Hello,

We supply restaurants and wine bars, and want a waiter's corkscrew of our own: a folding pocket tool with a worm, a lever that bears on the bottle's lip, and a small knife for the foil. It should also lift crown caps from the usual 26 mm bottle finish. We expect to sell 400 a year.

The people who use it open bottles all evening, standing, with wet hands. Shut, it must be no longer than 130 mm and weigh no more than 170 g, and nothing may swing open in an apron pocket. It gets wine on it, and is rinsed and wiped after the shift, never put in a dishwasher.

Corks are 24 mm across and 38 to 54 mm long, in an 18.5 mm bore, and swell to about 22 mm as they come out. Bottle lips measure 27 to 30 mm across. A dry cork can need 450 N. The hand should never have to give more than 130 N, and the tool should raise the cork by at least 45 mm; the rest can be eased out by hand. Nothing may take a permanent bend at that pull.

Guests see this tool at the table, so it should look and feel like good pocket cutlery and sit surely in a wet hand. Our sign is a bee. Please show it where it can be seen with the tool shut.

A small cutlery workshop, which fits its work by hand, will make it. Its wire winder takes only plain round wire, and can thicken an end by gathering no more than four wire diameters of length into it.

Kind regards

# The design

**45 mm of lift with 130 N**

The hand pushes near the end of the handle, the lever stands on the lip at the other end, and the worm pulls between them. The force ratio is the hand's distance from the lever's pivot over the worm pin's distance. With the hand at 100 mm and the worm pin at 25 mm, a 450 N cork asks for 450 × 25/100 = 113 N.

That fixes the stroke. The handle turns about 65° against the worm in one pull, so the pin rises 2 × 25 × sin 32.5° = 27 mm. To reach 45 mm in one stroke the pin would have to sit about 42 mm out. Even in a handle at the 130 mm limit, with the hand at 118 mm, that takes 450 × 42/118 = 160 N. So the cork comes up in two strokes, from two steps on the lever. A jointed lever would also give two strokes, but it puts a second hand-fitted hinge into the load path. I choose one rigid lever with steps about 40 and 65 mm from its pivot. The first stroke gives 27 mm and the second, over 61°, gives 25 mm.

The lip bears 450 − 113 = 337 N. I allow 360 N, because the lever leans.

**A channel that stands on the lip**

The lever folds over the worm, so it is a channel of 1.5 mm stainless 420. It is 12 mm wide inside at the pivot and 16.4 mm further out. A cork swollen to 22 mm must rise between the first step's horns, so there the flanks lean out 12° and leave 23 mm between the tips. The horns still stand on a 27 mm lip. A hook in each flank takes the crown cap, and a tab at the pivot end meets the handle's nose when the lever is fully open and carries the cap's load.

At 400 a year the blank is laser cut with hook, steps and tab, then pressed in one blow. This asks for one thickness, a generous inside bend (4.5 mm) and flanks that never lean inward. The pivot holes are drilled after forming, so they line up, and the lever is then hardened.

**Two tools, two springs**

The worm must stay shut in the pocket, rest square to the handle while it is screwed in, and still rock freely during the pull. A tight rivet would fight that rocking, and a lock would prevent it. A leaf spring on a square tang does all three. The worm opens from the belly, so its spring must press from the back. The foil blade opens from the back, so its spring must press from the belly. One straight leaf cannot do both, and I use two, one along the back and one along the belly of a 3 mm slot.

Both are stainless 420, laser cut from 3.2 mm strip, hardened, and ground to 3.0 mm where they are riveted and 2.9 mm where they move. The back spring is cut to lie 0.95 mm into the shut tang. I estimate that it then presses with about 100 N, 1.9 mm from the pivot, which holds the worm shut with 0.19 N m. The tang's corner lifts it a further 0.7 mm, and I allow 240 N for that. At x = 62 mm from the lever's pivot the arm is 5.2 mm deep, and 240 × 37/13.1 gives 680 MPa, or 0.34% strain. I want to stay under 0.5%.

The blade, in 420 at 55 HRC, has an edge about 42 mm long and opens 165°. Shut, it rests on the back spring's tail; open, its shoulder butts on the end of its own spring.

**The worm and its pin**

The worm is 3 mm wire with 4.5 right-hand turns at 11.2 mm pitch, 8.4 mm across. With the first step on the lip it reaches 45 mm into the cork; on a 38 mm cork the waiter stops a turn early. Pulled along its axis, the wire sees at most 450 × 2.7 = 1.2 N m, or a nominal 460 MPa, which hardened 420, with a yield of about 1,300 MPa, bears easily.

The tang is the tight spot. Four diameters of wire, 12 mm, make an upset 4.8 mm across and 4.7 mm long, and the square tang must come out of that. With a 2.1 mm eye its net section is 6.7 mm², or 67 MPa at 450 N. A thicker pin would eat the wall beside the eye, so the pin is 2 mm. The winder takes only plain wire, so the point is cut after winding, in the same nest as the tang.

Cork and spring together put 690 N on the pin: 690/6.16 = 112 MPa in double shear. Bending is harder to pin down: I estimate 360 MPa, and 275 to 460 MPa depending on how stiffly the pin is seated. It is cold-drawn 304 with a yield of 450 MPa, too little for the top of that range.

**Sides, wood and the bee**

Each side is a 1.2 mm liner of stainless 430 with a milled steel bolster spot welded at the lever end, where the pivots need metal. Steel over the whole handle would be simpler, but behind the bolsters each side covers about 1,650 mm² by some 4 mm. Steel there adds about 90 g and breaks the 170 g limit, so the grips are rosewood.

For wet hands the wood is checkered at 4.1 mm pitch, with a domed nickel silver stud glued into each diamond that has room. Cutters reach all of this from outside, so there are no undercuts.

A 3 mm spacer fills the slot at the nose. Without it, setting the lever's rivet would squeeze the liners together. It also stops the worm at 110° and the lever at 174°.

The bee sits on the back spring's nose, in a hollow of the handle's back. Forging it in one with the spring needs dies that 400 a year don't justify. It is cut and engraved from the lever's 1.5 mm sheet, butt welded to the soft spring and hardened with it.

The lever's rivet is bought: a 2.5 mm round-head rivet to DIN 660. At 360 N it sees 37 MPa in double shear.

**Putting it together**

Bolsters are welded to their liners and the spacer to one of them. Both springs go in slack, the second side closes the slot, and three rivets are peened into countersinks and dressed flush, so that the wood can lie over them. Then come the grips, the studs and the middle pin. The worm is pressed in against its spring and its pointed pin driven through; the blade follows in the same way. Shims beside the tangs keep 0.05 mm of play a side during peening. The lever goes on last, and its rivet is set until it turns with light friction.

**Against the brief**

- Length shut, 130 mm: met, 117.7 mm over the lever's lobe and the butt.
- Mass, 170 g: met, 151 g summed from the pieces.
- Hand force, 130 N: met, 113 N, and 125 N if the hand slips in to 90 mm.
- Lift, 45 mm: met, 52 mm in two strokes.
- Corks of 38 to 54 mm, lips of 27 to 30 mm: met. The worm goes in 45 mm, or 34 mm a turn early, and the horns' tips, 23 mm apart inside and 26 mm outside, land on either lip.
- No permanent bend at 450 N: to be tested. The worm pin is the weak spot, since the top of my estimate just passes its yield. Before release it needs wire that yields above 460 MPa, or a firmer seat shown to lower the bending. The lever's horns need the same pull, and their bending has still to be worked out.
- Crown caps: to be tested, with 3 N m at the lever's pivot.
- Stays shut: to be tested. The springs hold worm and blade, but only rivet friction holds the lever. If it can shake open, it needs a catch, which isn't in the model yet.
- Wet hands, wine and rinsing: to be tested. All the steel is stainless, but the wood needs oil.
- Bee in view when shut: met, as the lever folds round the belly and its flanks end below the bee.
- Look and feel of good cutlery: to be judged on a first piece.
- 400 a year: met with laser cutting, small cutters and one simple press tool.

I accept two things. The lever is fitted to each handle by hand. The middle and rear pins are peened in wood, which needs a light hammer. One more point stays open: neither the blade nor the worm locks open. The worm has to rock, but the blade could fold on wet fingers, so the buyer must be asked whether it needs a lock.

design.py (build123d, millimetres) builds the pieces and their assembly, and ends with product, the parts list, where each made piece names the folder of its shop programs.

FILE: design.py
"""Waiter's corkscrew with a two-step lever and studded wood scales, shut and lying on its side.

The lever rivet is the origin; x runs to the butt, +y to the back, and z across the slot.
"""
from functools import cache
from math import asin, cos, degrees, pi, radians, tan

from build123d import *


# Stack across the handle
SLOT = 3
LINER_T = 1.2
BOLSTER_T = 3.25
SIDE_PLAY = 0.05  # each side of a tang, kept by a shim while its pin is peened
TANG_T = SLOT - 2 * SIDE_PLAY  # worm, blade and the springs' arms
CHEEK = SLOT / 2 + LINER_T  # seat of bolsters and scales
HALF = 13.1  # from the middle of the slot to the table

# Handle: x, belly, back, height of the crown over the liner
STATIONS = [
    (0, -5.5, 6.2, 3.5), (8, -6, 9.1, 3.3), (19, -5.5, 11.5, 3.2), (28, -3.4, 13.3, 3.15),  # belly under the lever
    (37, -0.3, 14.9, 3.6), (45, -0.1, 16, 4.25), (55, -0.6, 17.4, 5), (64, -1.9, 18.5, 5.5),
    (74, -4.6, 19, 5.9), (84, -7.5, 18.5, 6), (94, -10.5, 16.7, 5.9), (101, -11.2, 14.1, 5.5),
    (107, -8.5, 9.4, 4.4), (110, -4.6, 4.6, 3.2)]
NOSE, BUTT = -5, 111.3
LAND, OVERHANG = 1.5, 0.3  # the crown springs from this height, so far outside the outline
NOTCH = [(6.5, 11), (10, 7), (20.2, 9.4), (20.2, 14)]  # hollow under the bee
CORNER_R = 1.1
SPACER_NOSE, SPACER_END, SPACER_TOP, WORM_STOP = -9, 17, 14, (12, 3.6)  # WORM_STOP: along the open worm's shank
SLANT = 25  # of the bolster's end, its grooves and the checkering
JOINT = 30.8  # from the rivet to the bolster's end
BANDS, BAND_DEPTH = (3, 4.6), 0.3  # grooves, ahead of the joint

# Pins
RIVET_D, RIVET_HEAD_D, RIVET_HEAD_H = 2.5, 4.4, 1.5
WORM_PIVOT, WORM_PIN_D = (25, 0), 2
MIDDLE_PIN, REAR_PIN, PIN_D = (70.7, 8.5), (101.5, 0.5), 2
FLARE, FLARE_DEPTH, DRILL_POINT = 0.5, 0.9, 118  # peened ends
PIN_PLAY, RUN_PLAY = 0.02, 0.1
HOLE_PLAY = 0.05  # the springs' holes still take their pins after hardening
TAIL_RIVET, BELLY_RIVETS, SINK_D = (88, 5), [(40, 3.3), (59, 3.2)], 2.8  # they hold the springs, and tie the liners under the wood

# Checkering, centred on the middle pin
DIAMOND, COLUMNS, ROWS = 4.1, 7, range(-6, 5)
COLUMN_DEPTH, ROW_DEPTH, V_ANGLE = 0.8, 0.7, 60
STUD_D, STUD_L, STUD_DOME, STUD_HOLE, STUD_EDGE = 0.9, 1.8, 0.3, 0.95, 1.1
EDGE_STUDS, EDGE_LEAN = [(-3, 1), (-1, 1), (-2, -1), (0, -1)], 60  # column, and back or belly: these lean out over the edge

# Worm, along its own x from the pivot
WIRE_D, COIL_R, PITCH, TURNS = 3, 2.7, 11.2, 4.5
WORM_ANGLE, WORM_SWING = -11, 110
SHANK_END, LEAD_MID, COIL_START = 10.5, (14.9, -1.1, 1.6), 19.5
POINT = [(1.5, WIRE_D), (1, 2.6), (0.5, 1.9), (0.2, 1.3), (0, 0.3)]  # turns from the tip, diameter
UPSET_D, GROUND_L = 4.8, 10  # the wire's end is upset for the tang, and ground to the slot so far from the pivot
WORM_HEEL, WORM_NECK, WORM_FLAT, WORM_CORNER = 2.7, 1.9, 2.3, 0.4  # the tang, a square cam: behind, ahead of and beside the pivot

# Blade
BLADE_TIP, TIP_R, EDGE_HEEL, EDGE_R = (45.4, 14.8), 0.3, (87.8, 11.3), 150  # shut, the tip lies sunk between the liners
FLAT_GRIND, EDGE_LAND, BEVEL = 7, 0.5, 18  # each side is ground flat down to the land, which takes the edge's bevel
SPINE_TOP = (72, 23.1)
NICK, NICK_W, NICK_FLOOR = [(59, 19.4), (72.5, 21.5), (86, 19.6)], 1, 0.2  # nail groove
BLADE_SWING, PAD_ANGLE = 165, -16
HEEL_R, OPEN_FLAT, SHUT_FLAT, RELIEF, TANG_R = 7.5, 6.5, 6.3, 6, 0.8  # the tang's cam; shut, only its corner bears
KICK, THROAT, SHOULDER, SHOULDER_H = 15.5, 11, 6, 11  # from the pivot
RUN_OUT_R = 0.6  # for the wheel, at the shoulder's root

# Back spring for the worm, and blade spring
WORM_PRELOAD, BLADE_PRELOAD = 0.95, 0.9  # slack, they lie so deep in the shut tangs; the pins' play takes up to 0.35 of it
FRONT_ROOT, REAR_ROOT = (66, 9.4), (62, 3)  # where the arms begin to flex
SPRING_BACK = [((33, 14.35), 100), ((43.2, 15.9), 0.5), ((45, 13.7), 4)]  # corners and their radii, flush with the liners once fitted
SPRING_TOP, SPRING_UNDER = [((72, 11.8), 30)], [((71, 5.2), 15), ((62, 7.1), 30), ((34.5, 10.2), 5)]
PAD_Y, PAD_L = WORM_HEEL, 4.4  # the pad on the shut worm is level, so that the open one stands square to the handle
TAIL_R, TAIL_ANGLE = 2.7, -13  # the tail stops the shut blade
STRIP = [((63, 0.6), 60), ((37.3, 0.7), 2.2), ((37.3, 5.9), 2.2)]  # the blade spring round its rivets
REAR_ARM_L, NECK_H = 43, 2  # its arm tapers toward the tang
END_L, END_H = SHOULDER - 0.1, 2.4  # its end moves on as the arm bends, and stops the open blade
BEE_AT, BEE_ANGLE, BEE_T, BEE_PROUD, BEE_LINE_W = (19.4, 12.05), 11, 1.5, 0.4, 0.2
BEE_PLAN = [((0, 3.5), 1), ((-5.4, 3.3), 1.8), ((-6.3, 1.6), 0.8), ((-8.8, 1.8), 1.3)]  # one half
BEE_LINES = [((-6.8, -1.4), (-6.8, 1.4)), ((-4.2, -3), (-4.2, 3)), ((-3.8, 0.3), (-0.4, 1.7)), ((-3.8, -0.3), (-0.4, -1.7))]
FILE_FROM, FILE_STEP, FILE_COUNT, FILE_R, FILE_DEPTH = 23, 2.6, 8, 2, 0.6  # scallops along the back

# Lever
LEVER_T, LEVER_R, LEVER_SWING = 1.5, 4.5, 174  # sheet, inside bend and swing
NARROW, WIDE = CHEEK + BOLSTER_T + SIDE_PLAY, 8.2  # half the width inside, as pressed
RECESS_D, RECESS_DEPTH = 5, 0.3  # round each head of the rivet
GRIP = 2 * (CHEEK + BOLSTER_T + LEVER_T - RECESS_DEPTH)  # the rivet is set until it squeezes both cheeks onto the bolsters
FLARE_FROM, FLARE_TO = 12, 33
SPLAY, SPLAY_FADE = 12, (43, 62)  # the first step's horns lean apart, and a cork that has swollen to 22 mm rises between them
WEB = [(-9, -6.4), (-2, -8.7), (10, -10.1), (26, -10.5), (45, -10.4), (60, -11.4), (72, -14.6), (76, -16.3)]  # inside of the web
LOBE = [(-2, -6), (-2.9, -5.1), (-4.6, -4.3), (-6, -2.5), (-6.4, 0.3), (-3.5, 4.8), (4.9, 8.8), (10, 8.9), (13.6, 7.5)]  # its foot keeps clear of the tightest part of the bend
HOOK = [(13.2, 5.8), (11.2, 5), (9.8, 2.4), (11.8, -1.4), (15.4, -2), (21.5, 0.7), (26.2, 3.8), (33, 9)]  # with the lever open, for a crown cap on a 26 mm finish
FIRST_STEP = [(41.6, 9.9), (41.1, 6.7), (39.8, 2.8), (42.6, -3.6), (50.5, -7.5), (57.7, -3.8)]  # both steps stand on a bottle's lip of 27 to 30 mm
SECOND_STEP = [(65.7, -4.6), (65.3, -6.8), (64.6, -9.2), (67.5, -11.1), (70.8, -13.7), (71.7, -16), (71.3, -18)]
TAB_X, TAB_W, TAB_ROOT = -5.2, 4.5, 6.4  # stops the lever open, and bears the cap hook's load

SPRING_RIVETS = [*BELLY_RIVETS, TAIL_RIVET]
GRID = Pos(MIDDLE_PIN) * Rot(Z=SLANT)
WORM_SHUT = Pos(WORM_PIVOT) * Rot(Z=WORM_ANGLE)
PAD = Pos(REAR_PIN) * Rot(Z=PAD_ANGLE)  # the blade spring lies along its x
SLACK = Pos(FRONT_ROOT) * Rot(Z=degrees(WORM_PRELOAD / (FRONT_ROOT[0] - WORM_PIVOT[0]))) * Pos(FRONT_ROOT).inverse()  # the front arm and its bee are drawn slack, lower than they sit
REAR_SLACK = PAD * Pos(0, BLADE_PRELOAD - SHUT_FLAT) * Rot(Z=degrees(BLADE_PRELOAD / REAR_ARM_L))  # its face under the tang
BEE_SIDE = SLACK * Pos(BEE_AT) * Rot(Z=BEE_ANGLE)
BEE = Plane(BEE_SIDE * Rot(X=-90))


def at(place, x, y):
    """The point x, y of a placed frame."""
    return (place * Pos(x, y)).position


def rounded(corners):
    """A face from corners (point, radius)."""
    with BuildSketch() as face:
        Polygon(*[point for point, _ in corners], align=None)
        for point, radius in corners:
            if radius:
                fillet(face.vertices().sort_by_distance(point)[0], radius)
    return face.sketch


@cache
def handle_outline():
    back, belly = [(x, y) for x, _, y, _ in STATIONS], [(x, y) for x, y, _, _ in STATIONS]
    with BuildSketch() as outline:
        with BuildLine():
            Spline(*belly, (BUTT, 0), *back[::-1], (NOSE, 0), periodic=True)
        make_face()
    return outline.sketch


@cache
def liner_outline():
    notch = rounded([(point, CORNER_R) for point in NOTCH])
    with BuildSketch() as outline:
        add(handle_outline())
        add(notch, mode=Mode.SUBTRACT)
    return outline.sketch


@cache
def crown():
    """The swell that bolster and scale share, standing on the liner."""
    rows = [(NOSE - 1, *STATIONS[0][1:]), *STATIONS, (BUTT + OVERHANG, -1.2, 1.2, LAND + 0.6)]
    with BuildPart() as swell:
        for x, belly, back, height in rows:
            half = (back - belly) / 2 + OVERHANG
            with BuildSketch(Plane.YZ.offset(x)), Locations(((back + belly) / 2, LAND)):
                Ellipse(half, height - LAND)
                Rectangle(2 * half, 5, align=(Align.CENTER, Align.MAX))
        loft()
    return swell.part


@cache
def crown_face():
    return crown().faces().sort_by(Axis.Z)[-1]


def on_crown(point):
    """The point of the crown over a point of the liner."""
    foot = Vector(point)
    hits = crown_face().find_intersection_points(Axis(foot, (0, 0, 1)))
    return hits[0][0] if hits else foot + (0, 0, LAND)


def v_groove(points, depth, up=Vector(0, 0, 1)):
    """The track of a pointed cutter whose tip runs so deep under the points."""
    across = (points[-1] - points[0]).cross(up).normalized() * 2 * tan(radians(V_ANGLE / 2))
    tips = [point - up * depth for point in points]
    return Solid.make_loft([Wire.make_polygon([tip, tip + up * 2 + across, tip + up * 2 - across]) for tip in tips])


def across_handle(start, end, count=16):
    """Points on the crown along a line, as far as it crosses the handle."""
    line = (Edge.make_line(start, end) & offset(handle_outline(), OVERHANG / 2)).edges()[0]
    return [on_crown(line @ (0.5 - cos(pi * i / count) / 2)) for i in range(count + 1)]


@cache
def band_lines():
    return [across_handle(at(Rot(Z=SLANT), JOINT - ahead, -30), at(Rot(Z=SLANT), JOINT - ahead, 30)) for ahead in BANDS]


@cache
def checker_lines():
    """Points and depth of each groove of the checkering."""
    edge = COLUMNS * DIAMOND / 2
    columns = [across_handle(at(GRID, i * DIAMOND - edge, -40), at(GRID, i * DIAMOND - edge, 40)) for i in range(COLUMNS + 1)]
    rows = [across_handle(at(GRID, -edge, (j + 0.5) * DIAMOND), at(GRID, edge, (j + 0.5) * DIAMOND)) for j in ROWS[:-1]]
    return [(line, COLUMN_DEPTH) for line in columns] + [(line, ROW_DEPTH) for line in rows]


@cache
def stud_places():
    """One stud in each diamond that has room for it; the middle pin takes the central one."""
    room = offset(handle_outline(), -STUD_EDGE).face()
    centres = [at(GRID, (i - COLUMNS // 2) * DIAMOND, j * DIAMOND) for i in range(COLUMNS) for j in ROWS if (i, j) != (COLUMNS // 2, 0)]
    return [Pos(on_crown(centre)) * Pos(Z=STUD_DOME - STUD_L) for centre in centres if room.is_inside(centre)]


@cache
def edge_stud_places():
    rim, places = offset(handle_outline(), -STUD_DOME), []
    for column, side in EDGE_STUDS:
        line = Edge.make_line(at(GRID, column * DIAMOND, -40), at(GRID, column * DIAMOND, 40)) & rim
        end = line.vertices().sort_by(Axis.Y)[-1 if side > 0 else 0]
        places.append(Pos(on_crown(end.center())) * Rot(X=-side * EDGE_LEAN) * Pos(Z=STUD_DOME - STUD_L))
    return places


def mirrored(place):
    """The same stud's place in the right scale."""
    x, y, z = place.position
    return Pos(x, -y, z) * Rot(X=-place.orientation.X)


def ahead_of_joint():
    return Rot(Z=SLANT) * Pos(JOINT, 0) * Rectangle(80, 80, align=(Align.MAX, Align.CENTER))


def peened(d, place, proud):
    """A pin through the whole handle, flared under the crown at both ends."""
    top = CHEEK + on_crown(place).Z
    r, flare = d / 2, (d + FLARE) / 2
    neck = top - FLARE_DEPTH - FLARE / 2 / tan(radians(DRILL_POINT / 2))
    with BuildPart() as pin:
        with BuildSketch(Plane.XZ):
            Polygon((0, 0), (r, 0), (r, neck), (flare, top - FLARE_DEPTH), (flare, top + proud), (0, top + proud), align=None)
            mirror(about=Plane.XZ)
        revolve(axis=Axis.Z)
    return pin.part


def pin_hole(d, place):
    return Pos(*place, -CHEEK) * peened(d, place, 2)


def liner(outside):
    """The spring rivets are sunk flush in the face at that height."""
    with BuildPart() as plate:
        with BuildSketch():
            add(liner_outline())
            Circle(RIVET_D / 2, mode=Mode.SUBTRACT)
            with Locations(WORM_PIVOT):
                Circle(WORM_PIN_D / 2, mode=Mode.SUBTRACT)
            with Locations(MIDDLE_PIN, REAR_PIN):
                Circle(PIN_D / 2, mode=Mode.SUBTRACT)
        extrude(amount=LINER_T)
        with Locations(*[Pos(*place, outside) * Rot(X=0 if outside else 180) for place in SPRING_RIVETS]):
            CounterSinkHole(PIN_D / 2, SINK_D / 2, counter_sink_angle=90)
    return plate.part


def make_left_liner():
    return liner(LINER_T)


def make_right_liner():
    return liner(0)


def make_nose_spacer():
    """Closes the slot at the rivet; its tail stops the worm."""
    far, near = (at(WORM_SHUT * Rot(Z=-WORM_SWING), x, -WIRE_D / 2) for x in WORM_STOP)
    keep = rounded([((SPACER_NOSE, SPACER_NOSE), 0), (far, 0), (near, 1), ((SPACER_END, 3), 3), ((SPACER_END, SPACER_TOP), 0), ((SPACER_NOSE, SPACER_TOP), 0)])
    outline = liner_outline() & keep
    with BuildPart() as spacer:
        with BuildSketch():
            add(outline)
            Circle(RIVET_D / 2, mode=Mode.SUBTRACT)
        extrude(amount=SLOT / 2, both=True)
    return spacer.part


@cache
def bolster_blank():
    outline, swell = liner_outline() & ahead_of_joint(), crown()
    with BuildPart() as blank:
        extrude(outline, BOLSTER_T, dir=(0, 0, 1))
        add(swell, mode=Mode.INTERSECT)
    return blank.part


@cache
def make_left_bolster():
    blank, hole = bolster_blank(), pin_hole(WORM_PIN_D, WORM_PIVOT)
    bands = [v_groove(line, BAND_DEPTH) for line in band_lines()]
    with BuildPart() as bolster:
        add(blank)
        add(bands, mode=Mode.SUBTRACT)
        add(hole, mode=Mode.SUBTRACT)
        Hole(RIVET_D / 2)
    return bolster.part


def make_right_bolster():
    return mirror(make_left_bolster(), Plane.XZ)


@cache
def scale_blank():
    outline, swell = handle_outline() - ahead_of_joint(), crown()
    with BuildPart() as blank:
        extrude(outline, HALF, dir=(0, 0, 1))
        add(swell, mode=Mode.INTERSECT)
    return blank.part


@cache
def make_left_scale():
    blank, studs = scale_blank(), stud_places() + edge_stud_places()
    grooves = [v_groove(line, depth) for line, depth in checker_lines()]
    pin_holes = [pin_hole(PIN_D, place) for place in (MIDDLE_PIN, REAR_PIN)]
    with BuildPart() as wood:
        add(blank)
        add(grooves, mode=Mode.SUBTRACT)
        add(pin_holes, mode=Mode.SUBTRACT)
        with Locations(*studs):
            Cylinder(STUD_HOLE / 2, 2 * STUD_L, align=(Align.CENTER, Align.CENTER, Align.MIN), mode=Mode.SUBTRACT)
    return wood.part


def make_right_scale():
    return mirror(make_left_scale(), Plane.XZ)


def make_stud():
    with BuildPart() as stud:
        Cylinder(STUD_D / 2, STUD_L, align=(Align.CENTER, Align.CENTER, Align.MIN))
        fillet(stud.edges().sort_by(Axis.Z)[-1], STUD_DOME)
    return stud.part


def dressed_pin(d, place):
    """A peened pin whose ends are dressed flush with the crown."""
    pin = peened(d - PIN_PLAY, place, 1)
    x, y = place
    top, along, across = on_crown(place), on_crown((x + 0.5, y)), on_crown((x, y + 0.5))
    face = Plane((0, 0, CHEEK + top.Z), z_dir=(along - top).cross(across - top))
    with BuildPart() as dressed:
        add(pin)
        split(bisect_by=face, keep=Keep.BOTTOM)
        split(bisect_by=Plane.XY, keep=Keep.TOP)
        mirror(about=Plane.XY)
    return dressed.part


def make_worm_pin():
    return dressed_pin(WORM_PIN_D, WORM_PIVOT)


def make_rear_pin():
    return dressed_pin(PIN_D, REAR_PIN)


def make_middle_pin():
    blank = peened(PIN_D - PIN_PLAY, MIDDLE_PIN, STUD_DOME)
    with BuildPart() as pin:
        add(blank)
        ends = pin.edges().group_by(Axis.Z)
        fillet(ends[0] + ends[-1], STUD_DOME)
    return pin.part


def make_spring_rivet():
    """Peened into the countersinks of both liners, and dressed flush."""
    r, head = (PIN_D - PIN_PLAY) / 2, SINK_D / 2
    with BuildPart() as rivet:
        with BuildSketch(Plane.XZ):
            Polygon((0, 0), (r, 0), (r, CHEEK - head + r), (head, CHEEK), (0, CHEEK), align=None)
            mirror(about=Plane.XZ)
        revolve(axis=Axis.Z)
    return rivet.part


def make_lever_rivet():
    """Solid round-head rivet, DIN 660, as set."""
    with BuildPart() as rivet:
        with BuildSketch(Plane.XZ):
            with BuildLine():
                Polyline((0, RIVET_HEAD_H), (0, -GRIP / 2), (RIVET_D / 2, -GRIP / 2), (RIVET_D / 2, 0), (RIVET_HEAD_D / 2, 0))
                TangentArc((0, RIVET_HEAD_H), (RIVET_HEAD_D / 2, 0), tangent=(1, 0))
            make_face()
        revolve(axis=Axis.Z)
        mirror(about=Plane.XY.offset(-GRIP / 2))
    return rivet.part


def worm_path():
    """The wire's centre line: the lead out of the shank, and the right-hand coil."""
    coil = Pos(COIL_START, 0) * Plane(origin=(0, 0, 0), x_dir=(0, -1, 0), z_dir=(1, 0, 0)).location * Edge.make_helix(PITCH, TURNS * PITCH, COIL_R)
    return Edge.make_spline([(SHANK_END, 0, 0), LEAD_MID, coil @ 0], [(1, 0, 0), coil % 0]), coil


def worm_point():
    """The last turns, which taper to the tip."""
    coil = worm_path()[1].trim(1 - POINT[0][0] / TURNS, 1)
    spots = [1 - turns / POINT[0][0] for turns, _ in POINT]
    planes = [Plane(coil @ s, x_dir=(0, (coil @ s).Y, (coil @ s).Z), z_dir=coil % s) for s in spots]
    return Solid.sweep_multi([Wire.make_circle(d / 2, plane) for (_, d), plane in zip(POINT, planes)], coil, is_frenet=True)


def worm_tang():
    with BuildSketch() as tang:
        with Locations((WORM_NECK, 0)):
            Rectangle(WORM_HEEL + WORM_NECK, 2 * WORM_FLAT, align=(Align.MAX, Align.CENTER))
        fillet(tang.vertices().group_by(Axis.X)[0], WORM_CORNER)
    return tang.sketch


def make_worm():
    (lead, coil), point, tang = worm_path(), worm_point(), worm_tang()
    wound = coil.trim(0, 1 - POINT[0][0] / TURNS)
    with BuildPart() as worm:
        Cylinder(UPSET_D / 2, 2 * UPSET_D, rotation=(0, 90, 0))
        extrude(tang, UPSET_D, both=True, mode=Mode.INTERSECT)
        with BuildSketch(Plane.YZ):
            Circle(WIRE_D / 2)
        extrude(amount=SHANK_END)
        with Locations((0, 0, TANG_T), (0, 0, -TANG_T)):
            Box(2 * GROUND_L, UPSET_D, TANG_T, mode=Mode.SUBTRACT)
        Hole((WORM_PIN_D + RUN_PLAY) / 2)
        for path in (lead, wound):
            with BuildSketch(Plane(path @ 0, z_dir=path % 0)):
                Circle(WIRE_D / 2)
            sweep(path=path, is_frenet=path is wound)
        add(point)
    return worm.part


def blade_edge():
    return RadiusArc(BLADE_TIP, EDGE_HEEL, EDGE_R, mode=Mode.PRIVATE)


def heel(flat):
    """How far from the pivot's foot a flat of the blade's tang meets the round heel."""
    return (HEEL_R**2 - flat**2) ** 0.5


@cache
def blade_outline(stock=0):
    """Shut, the heel's corner lies on the blade spring and the kick on the other spring's tail; open, the flat lies on the blade spring, and the shoulder meets its end."""
    opened, reach = PAD * Rot(Z=BLADE_SWING), Vector(TAIL_RIVET) - Vector(REAR_PIN)
    way = reach.normalized().rotate(Axis.Z, -degrees(asin(TAIL_R / reach.length)))
    kick, throat = (Vector(REAR_PIN) + way * r for r in (KICK, THROAT))
    shut_flat, open_flat = SHUT_FLAT + stock, OPEN_FLAT + stock
    corners = at(PAD, heel(shut_flat), -shut_flat), at(opened, -heel(open_flat), -open_flat)
    chin = corners[0] - Vector(2 * heel(SHUT_FLAT), 0).rotate(Axis.Z, PAD_ANGLE - RELIEF)
    root, shoulder = at(opened, SHOULDER, -open_flat), at(opened, SHOULDER, -SHOULDER_H)
    with BuildSketch() as outline:
        with BuildLine():
            RadiusArc(BLADE_TIP, EDGE_HEEL, EDGE_R)
            Polyline(EDGE_HEEL, kick, throat, chin, corners[0])
            RadiusArc(*corners, -HEEL_R)
            Polyline(corners[1], root, shoulder)
            ThreePointArc(shoulder, SPINE_TOP, BLADE_TIP)
        make_face()
        with Locations(EDGE_HEEL):
            Circle(CORNER_R + 0.1, mode=Mode.SUBTRACT)  # choil
        with Locations(at(opened, SHOULDER, -OPEN_FLAT)):
            Circle(RUN_OUT_R, mode=Mode.SUBTRACT)
        for corner in (kick, throat, chin, *corners):
            fillet(outline.vertices().sort_by_distance(corner)[0], TANG_R)
        fillet(outline.vertices().sort_by_distance(BLADE_TIP)[0], TIP_R)
    return outline.sketch

def make_blade():
    outline, edge = blade_outline(), blade_edge()
    plunge = Plane(EDGE_HEEL, x_dir=Vector(EDGE_HEEL) - edge.arc_center, z_dir=edge % 1)
    land = EDGE_LAND / 2 / tan(radians(BEVEL))
    rise = EDGE_LAND / 2 + (12 - land) * tan(radians(FLAT_GRIND))
    with BuildPart() as blade:
        extrude(outline, TANG_T / 2, both=True)
        with BuildSketch(plunge):
            Polygon((0, 0), (land, EDGE_LAND / 2), (12, rise), (-1, rise), (-1, 0), align=None)
            mirror(about=Plane.XZ)
        revolve(axis=Axis(edge.arc_center, (0, 0, 1)), revolution_arc=20, mode=Mode.SUBTRACT)
        with BuildSketch(Plane.XY.offset(NICK_FLOOR)):
            SlotArc(Edge.make_three_point_arc(*NICK), NICK_W)
        extrude(amount=TANG_T, mode=Mode.SUBTRACT)
        with Locations(REAR_PIN):
            Hole((PIN_D + RUN_PLAY) / 2)
    return blade.part


@cache
def spring_outline(stock=0):
    """The back spring: its head bears on the worm's tang, it is held by the middle pin, and its tail is riveted."""
    pad = Edge.make_line(at(SLACK, WORM_PIVOT[0] + PAD_L, PAD_Y - stock), at(SLACK, 0, PAD_Y - stock))
    nose = Edge.make_line(at(BEE_SIDE, 0, -BEE_PROUD), at(BEE_SIDE, 0, -12))
    head = [(pad @ 0, 1), (pad.find_intersection_points(nose)[0], 0.5), (nose @ 0, 0)] + [(at(SLACK, *point), radius) for point, radius in SPRING_BACK]
    tail = Pos(TAIL_RIVET) * Rot(Z=TAIL_ANGLE)
    end = [(at(tail, TAIL_R, side * TAIL_R), TAIL_R - 0.01) for side in (1, -1)]
    return rounded(head + SPRING_TOP + end + SPRING_UNDER)


@cache
def blade_spring_outline(stock=0):
    """Riveted along the belly; its free end bears on the blade's tang."""
    arm = [((-REAR_ARM_L, 0), 30), ((END_L, stock), 0.5), ((END_L, -END_H), 0.5), ((-PAD_L, -NECK_H), 30)]
    return rounded(STRIP + [(at(REAR_SLACK, *point), radius) for point, radius in arm])


def leaf(outline, root, side, holes):
    """A spring that fills the slot on one side of its root, and has play where it moves."""
    seat = outline & Pos(root[0] + side * BUTT / 2, 0) * Rectangle(BUTT, BUTT)
    with BuildPart() as spring:
        extrude(outline, TANG_T / 2, both=True)
        extrude(seat, SLOT / 2, both=True)
        with Locations(*holes):
            Hole((PIN_D + HOLE_PLAY) / 2)
    return spring.part


def file_marks():
    """Centres of the scallops, left and right in turn."""
    marks = []
    for i in range(FILE_COUNT):
        x = FILE_FROM + i * FILE_STEP
        back = (Edge.make_line((x, 5), (x, 30)) & spring_outline()).bounding_box().max.Y
        marks.append(Vector(x, back + FILE_R - FILE_DEPTH, (-1) ** i * SLOT * 0.4))
    return marks


def make_spring():
    blank, marks = leaf(spring_outline(), FRONT_ROOT, 1, (MIDDLE_PIN, TAIL_RIVET)), file_marks()
    with BuildPart() as spring:
        add(blank)
        with Locations(*marks):
            Sphere(FILE_R, mode=Mode.SUBTRACT)
    return spring.part


def make_blade_spring():
    return leaf(blade_spring_outline(), REAR_ROOT, -1, BELLY_RIVETS)


@cache
def bee_outline():
    """Head, thorax and folded wings, seen from the back."""
    return rounded(BEE_PLAN + [((x, -y), radius) for (x, y), radius in BEE_PLAN[::-1]])


def make_bee():
    """Butt welded on the spring's nose."""
    outline = bee_outline()
    with BuildPart() as bee:
        extrude(outline, BEE_T, dir=(0, 0, -1))
        with BuildSketch():
            for line in BEE_LINES:
                SlotArc(Edge.make_line(*line), BEE_LINE_W)
        extrude(amount=-BAND_DEPTH, mode=Mode.SUBTRACT)
    return bee.part


def ease(x, start, end):
    """Rises smoothly from 0 to 1."""
    return (1 - cos(pi * min(max((x - start) / (end - start), 0), 1))) / 2


def channel_side(x, wall):
    """Half the lever's width at x, and how its flank leans out."""
    flare = ease(x, FLARE_FROM, FLARE_TO)
    return NARROW + (WIDE - NARROW) * flare + wall, tan(radians(SPLAY)) * (flare - ease(x, *SPLAY_FADE))


def channel(x, floor, wall):
    """The lever's section at x: a U whose flanks lean apart from its bends."""
    (half, lean), bend, top = channel_side(x, wall), LEVER_R + wall, 14
    side = [((floor, half - bend * lean), bend), ((top, half + (top - floor - bend) * lean), 0)]
    return Plane.YZ.offset(x) * rounded(side + [((y, -z), radius) for (y, z), radius in side[::-1]])


@cache
def lever_form(wall):
    """The solid inside the lever's channel, grown by wall."""
    web = Edge.make_spline(WEB)
    floors = [web @ (i / 24) + (web % (i / 24)).rotate(Axis.Z, -90) * wall for i in range(25)]
    sections = [channel(floor.X, floor.Y, wall) for floor in floors]
    with BuildPart() as form:
        loft(sections)
    return form.part


@cache
def lever_profile():
    """The flank, from the tab over the cap hook to the two steps that stand on a bottle's lip."""
    with BuildSketch() as flank:
        with BuildLine():
            Polyline(SECOND_STEP[-1], (LOBE[0][0], SECOND_STEP[-1][1]), LOBE[0])
            lobe = Spline(*LOBE)
            TangentArc(LOBE[-1], HOOK[0], tangent=lobe % 1)
            Spline(*HOOK)
            RadiusArc(HOOK[-1], FIRST_STEP[0], 60)
            Spline(*FIRST_STEP)
            RadiusArc(FIRST_STEP[-1], SECOND_STEP[0], 30)
            Spline(*SECOND_STEP)
        make_face()
        for corner, radius in ((HOOK[-1], 3), (FIRST_STEP[0], 0.5), (FIRST_STEP[-1], 2), (SECOND_STEP[0], 1)):
            fillet(flank.vertices().sort_by_distance(corner)[0], radius)
    return flank.sketch


def tab_outline():
    """The end of the web, seen from outside."""
    side = [((TAB_X, TAB_W / 2), 1), ((LOBE[0][0], TAB_ROOT / 2), 0), ((0, TAB_ROOT / 2), 0)]
    return rounded(side + [((x, -z), radius) for (x, z), radius in side[::-1]])


def make_lever():
    outside, inside, profile, tab = lever_form(LEVER_T), lever_form(0), lever_profile(), tab_outline()
    with BuildPart() as lever:
        extrude(profile, HALF + 1, both=True)
        with BuildSketch(Plane.XZ.offset(6)):
            add(tab)
        extrude(amount=6)
        add(outside, mode=Mode.INTERSECT)
        add(inside, mode=Mode.SUBTRACT)
        with Locations(*[Rot(X=turn) * Pos(Z=NARROW + LEVER_T) for turn in (0, 180)]):
            CounterBoreHole((RIVET_D + RUN_PLAY) / 2, RECESS_D / 2, RECESS_DEPTH, NARROW)
    return lever.part


if __name__ == "__main__":
    MIDDLE = Pos(0, 0, HALF)
    LEFT, RIGHT = Pos(0, 0, HALF + CHEEK), Pos(0, 0, HALF - CHEEK) * Rot(X=180)
    rivet, stud, studs = make_spring_rivet(), make_stud(), stud_places() + edge_stud_places()
    assembly = Compound(children=[
        Pos(0, 0, HALF - CHEEK) * make_right_liner(),  # Right liner-1
        Pos(0, 0, HALF + SLOT / 2) * make_left_liner(),  # Left liner-1
        RIGHT * make_right_bolster(),  # Right bolster-1
        LEFT * make_left_bolster(),  # Left bolster-1
        RIGHT * make_right_scale(),  # Right scale-1
        LEFT * make_left_scale(),  # Left scale-1
        *[RIGHT * mirrored(place) * stud for place in studs],  # Stud
        *[LEFT * place * stud for place in studs],  # Stud
        MIDDLE * make_nose_spacer(),  # Nose spacer-1
        MIDDLE * make_spring(),  # Spring-1
        MIDDLE * BEE.location * make_bee(),  # Bee-1
        MIDDLE * make_blade_spring(),  # Blade spring-1
        *[MIDDLE * Pos(place) * rivet for place in SPRING_RIVETS],  # Spring rivet
        MIDDLE * WORM_SHUT * make_worm(),  # Worm-1
        MIDDLE * make_blade(),  # Blade-1
        MIDDLE * make_lever(),  # Lever-1
        MIDDLE * Pos(WORM_PIVOT) * make_worm_pin(),  # Worm pin-1
        MIDDLE * Pos(MIDDLE_PIN) * make_middle_pin(),  # Middle pin-1
        MIDDLE * Pos(REAR_PIN) * make_rear_pin(),  # Rear pin-1
        MIDDLE * Pos(0, 0, GRIP / 2) * make_lever_rivet(),  # Lever rivet-1
    ])

    right_studs = [f"Stud-{i + 1}" for i in range(len(studs))]
    left_studs = [f"Stud-{i + 1 + len(studs)}" for i in range(len(studs))]
    UP, DOWN = [0, 0, 1], [0, 0, -1]
    rivets = [f"Spring rivet-{i + 1}" for i in range(len(SPRING_RIVETS))]

    def set_studs(names, places):
        """A step for each way that studs go in."""
        ways = [[round(v, 3) for v in Plane(place).z_dir] for place in places]
        return [{"put": [name for name, w in zip(names, ways) if w == way], "from": way, "travel": 10} for i, way in enumerate(ways) if way not in ways[:i]]

    product = {
        "name": "Waiter's corkscrew",
        "yearly": 400,
        "stands": False,
        "pieces": {
            "Left liner": {"folder": "left_liner", "material": "stainless steel 430", "finish": "stainless steel"},
            "Right liner": {"folder": "right_liner", "material": "stainless steel 430", "finish": "stainless steel"},
            "Nose spacer": {"folder": "nose_spacer", "material": "stainless steel 430", "finish": "stainless steel"},
            "Left bolster": {"folder": "left_bolster", "material": "stainless steel 430", "finish": "stainless steel"},
            "Right bolster": {"folder": "right_bolster", "material": "stainless steel 430", "finish": "stainless steel"},
            "Left scale": {"folder": "left_scale", "material": "rosewood", "finish": "mahogany"},
            "Right scale": {"folder": "right_scale", "material": "rosewood", "finish": "mahogany"},
            "Stud": {"folder": "stud", "material": "nickel silver", "finish": "nickel"},
            "Spring": {"folder": "spring", "material": "stainless steel 420", "finish": "stainless steel"},
            "Bee": {"folder": "bee", "material": "stainless steel 420", "finish": "stainless steel"},
            "Blade spring": {"folder": "blade_spring", "material": "stainless steel 420", "finish": "stainless steel"},
            "Worm": {"folder": "worm", "material": "stainless steel 420", "finish": "stainless steel"},
            "Blade": {"folder": "blade", "material": "stainless steel 420", "finish": "stainless steel"},
            "Lever": {"folder": "lever", "material": "stainless steel 420", "finish": "stainless steel"},
            # pins and spring rivets are cold-drawn wire, yield 450 MPa, named by their grade alone
            "Worm pin": {"folder": "worm_pin", "material": "stainless steel 304", "finish": "stainless steel", "set": True},
            "Middle pin": {"folder": "middle_pin", "material": "stainless steel 304", "finish": "stainless steel", "set": True},
            "Rear pin": {"folder": "rear_pin", "material": "stainless steel 304", "finish": "stainless steel", "set": True},
            "Spring rivet": {"folder": "spring_rivet", "material": "stainless steel 304", "finish": "stainless steel", "set": True},
            # named by its grip: DIN 660 2.5 x 18
            "Lever rivet": {"bought": f"RIVET {RIVET_D}x{GRIP:.1f}", "material": "stainless steel 304", "finish": "stainless steel"},
        },
        "bodies": {"handle": ["Right liner-1"], "lever": ["Lever-1"], "worm": ["Worm-1"], "blade": ["Blade-1"]},
        "joins": [
            ["Right bolster-1", "Right liner-1", "weld"], ["Left bolster-1", "Left liner-1", "weld"], ["Nose spacer-1", "Right liner-1", "weld"],  # spot welds
            ["Bee-1", "Spring-1", "weld"],  # butt weld, dressed before hardening
            *[[name, f"{side} liner-1", "stake"] for name in rivets for side in ("Left", "Right")],
            ["Right scale-1", "Right liner-1", "glue"], ["Left scale-1", "Left liner-1", "glue"],
            *[[name, "Right scale-1", "glue"] for name in right_studs],
            *[[name, "Left scale-1", "glue"] for name in left_studs],
            *[["Worm pin-1", f"{side} bolster-1", "stake"] for side in ("Left", "Right")],
            *[[pin, f"{side} scale-1", "stake"] for pin in ("Middle pin-1", "Rear pin-1") for side in ("Left", "Right")],
        ],
        "joints": [
            {"name": "lever", "type": "hinge", "on": "handle", "moves": "lever", "at": [0, 0, HALF], "axis": DOWN,
             "range": [0, LEVER_SWING], "holds_by": ["Lever rivet-1", "Lever-1"]},  # the cheeks are drawn before the rivet springs them in
            {"name": "worm", "type": "hinge", "on": "handle", "moves": "worm", "at": [*WORM_PIVOT, HALF], "axis": DOWN,
             "range": [0, WORM_SWING], "after": {"lever": 150}, "holds_by": ["front arm", "Worm-1"]},  # rests at 79, square to the handle; the lever need only stay ahead of it
            {"name": "blade", "type": "hinge", "on": "handle", "moves": "blade", "at": [*REAR_PIN, HALF], "axis": DOWN,
             "range": [0, BLADE_SWING], "holds_by": ["rear arm", "Blade-1"]},
        ],
        "limbs": [
            {"name": "front arm", "of": "Spring-1", "box": [[0, -30, -5], [FRONT_ROOT[0], 30, 5]], "at": [*FRONT_ROOT, HALF], "axis": DOWN, "range": [0, 2.4], "with": ["Bee-1"]},
            {"name": "rear arm", "of": "Blade spring-1", "box": [[REAR_ROOT[0], -30, -5], [BUTT, 30, 5]], "at": [*REAR_ROOT, HALF], "axis": DOWN, "range": [0, 3.3]},
        ],
        "followers": [
            {"joint": "front arm", "between": ["front arm", "Worm-1"], "toward": -1},
            {"joint": "rear arm", "between": ["rear arm", "Blade-1"], "toward": -1},
        ],
        "stops": [
            {"joint": "lever", "at": 0, "between": ["Lever-1", "Worm-1"]},
            {"joint": "lever", "at": LEVER_SWING, "between": ["Lever-1", "Nose spacer-1"]},
            {"joint": "worm", "at": 0, "between": ["Worm-1", "Right liner-1"]},
            {"joint": "worm", "at": WORM_SWING, "between": ["Worm-1", "Nose spacer-1"]},
            {"joint": "blade", "at": 0, "between": ["Blade-1", "Spring-1"]},
            {"joint": "blade", "at": BLADE_SWING, "between": ["Blade-1", "rear arm"]},
        ],
        "order": [
            {"put": ["Right liner-1"]},
            {"put": ["Right bolster-1"], "from": DOWN, "travel": 10},
            {"put": ["Nose spacer-1"], "from": UP, "travel": 10},
            {"group": "back spring", "steps": [{"put": ["Spring-1"]}, {"put": ["Bee-1"], "from": [-1, 0, 0], "travel": 10}]},
            {"put": ["@back spring"], "from": UP, "travel": 10},  # both springs go in slack
            {"put": ["Blade spring-1"], "from": UP, "travel": 10},
            {"group": "left side", "steps": [{"put": ["Left liner-1"]}, {"put": ["Left bolster-1"], "from": UP, "travel": 10}]},
            {"put": ["@left side"], "from": UP, "travel": 15},
            {"put": rivets, "from": UP, "travel": 10},  # with slave pins in the other holes
            {"put": ["Right scale-1"], "from": DOWN, "travel": 10},
            {"put": ["Left scale-1"], "from": UP, "travel": 10},
            *set_studs(right_studs, [RIGHT * mirrored(place) for place in studs]),
            *set_studs(left_studs, studs),
            {"put": ["Middle pin-1"], "from": UP, "travel": 25},
            {"put": ["Worm-1"], "from": [0, -1, 0], "travel": 20},  # each tang is pressed against its spring, and its pin's point draws it into line
            {"put": ["Worm pin-1"], "from": UP, "travel": 25},
            {"put": ["Blade-1"], "from": Plane(PAD).y_dir, "travel": 30},
            {"put": ["Rear pin-1"], "from": UP, "travel": 25},
            {"put": ["Lever-1"], "from": [0, -1, 0], "travel": 35},
            {"put": ["Lever rivet-1"], "from": UP, "travel": 25},
        ],
        "show": [
            {"move": {"blade": BLADE_SWING}, "seconds": 0.9},
            {"move": {"blade": 0}, "seconds": 0.6},
            {"move": {"lever": 150}, "seconds": 0.8},
            {"move": {"worm": 90 + WORM_ANGLE}, "seconds": 0.7},
            {"move": {"worm": 45, "lever": 45}, "seconds": 0.7},  # first step on the lip
            {"move": {"worm": WORM_SWING, "lever": 109}, "seconds": 1},
            {"move": {"worm": 49, "lever": 44}, "seconds": 0.6},  # second step
            {"move": {"worm": WORM_SWING, "lever": 106}, "seconds": 1},
        ],
        "spec": {
            "size": [118, None, None],
            "grams": 151,
            "loads": [  # a dry cork, what the lip bears of it, and a crown cap
                {"on": "Worm-1", "newtons": 450, "way": Plane(WORM_SHUT).x_dir, "at": at(WORM_SHUT, COIL_START + PITCH, -COIL_R) + (0, 0, HALF)},
                {"on": "Lever-1", "newtons": 360, "way": [-1, 0, 0], "at": [*FIRST_STEP[2], HALF + WIDE + LEVER_T]},
                {"joint": "lever", "newton_metres": 3},
            ],
        },
    }
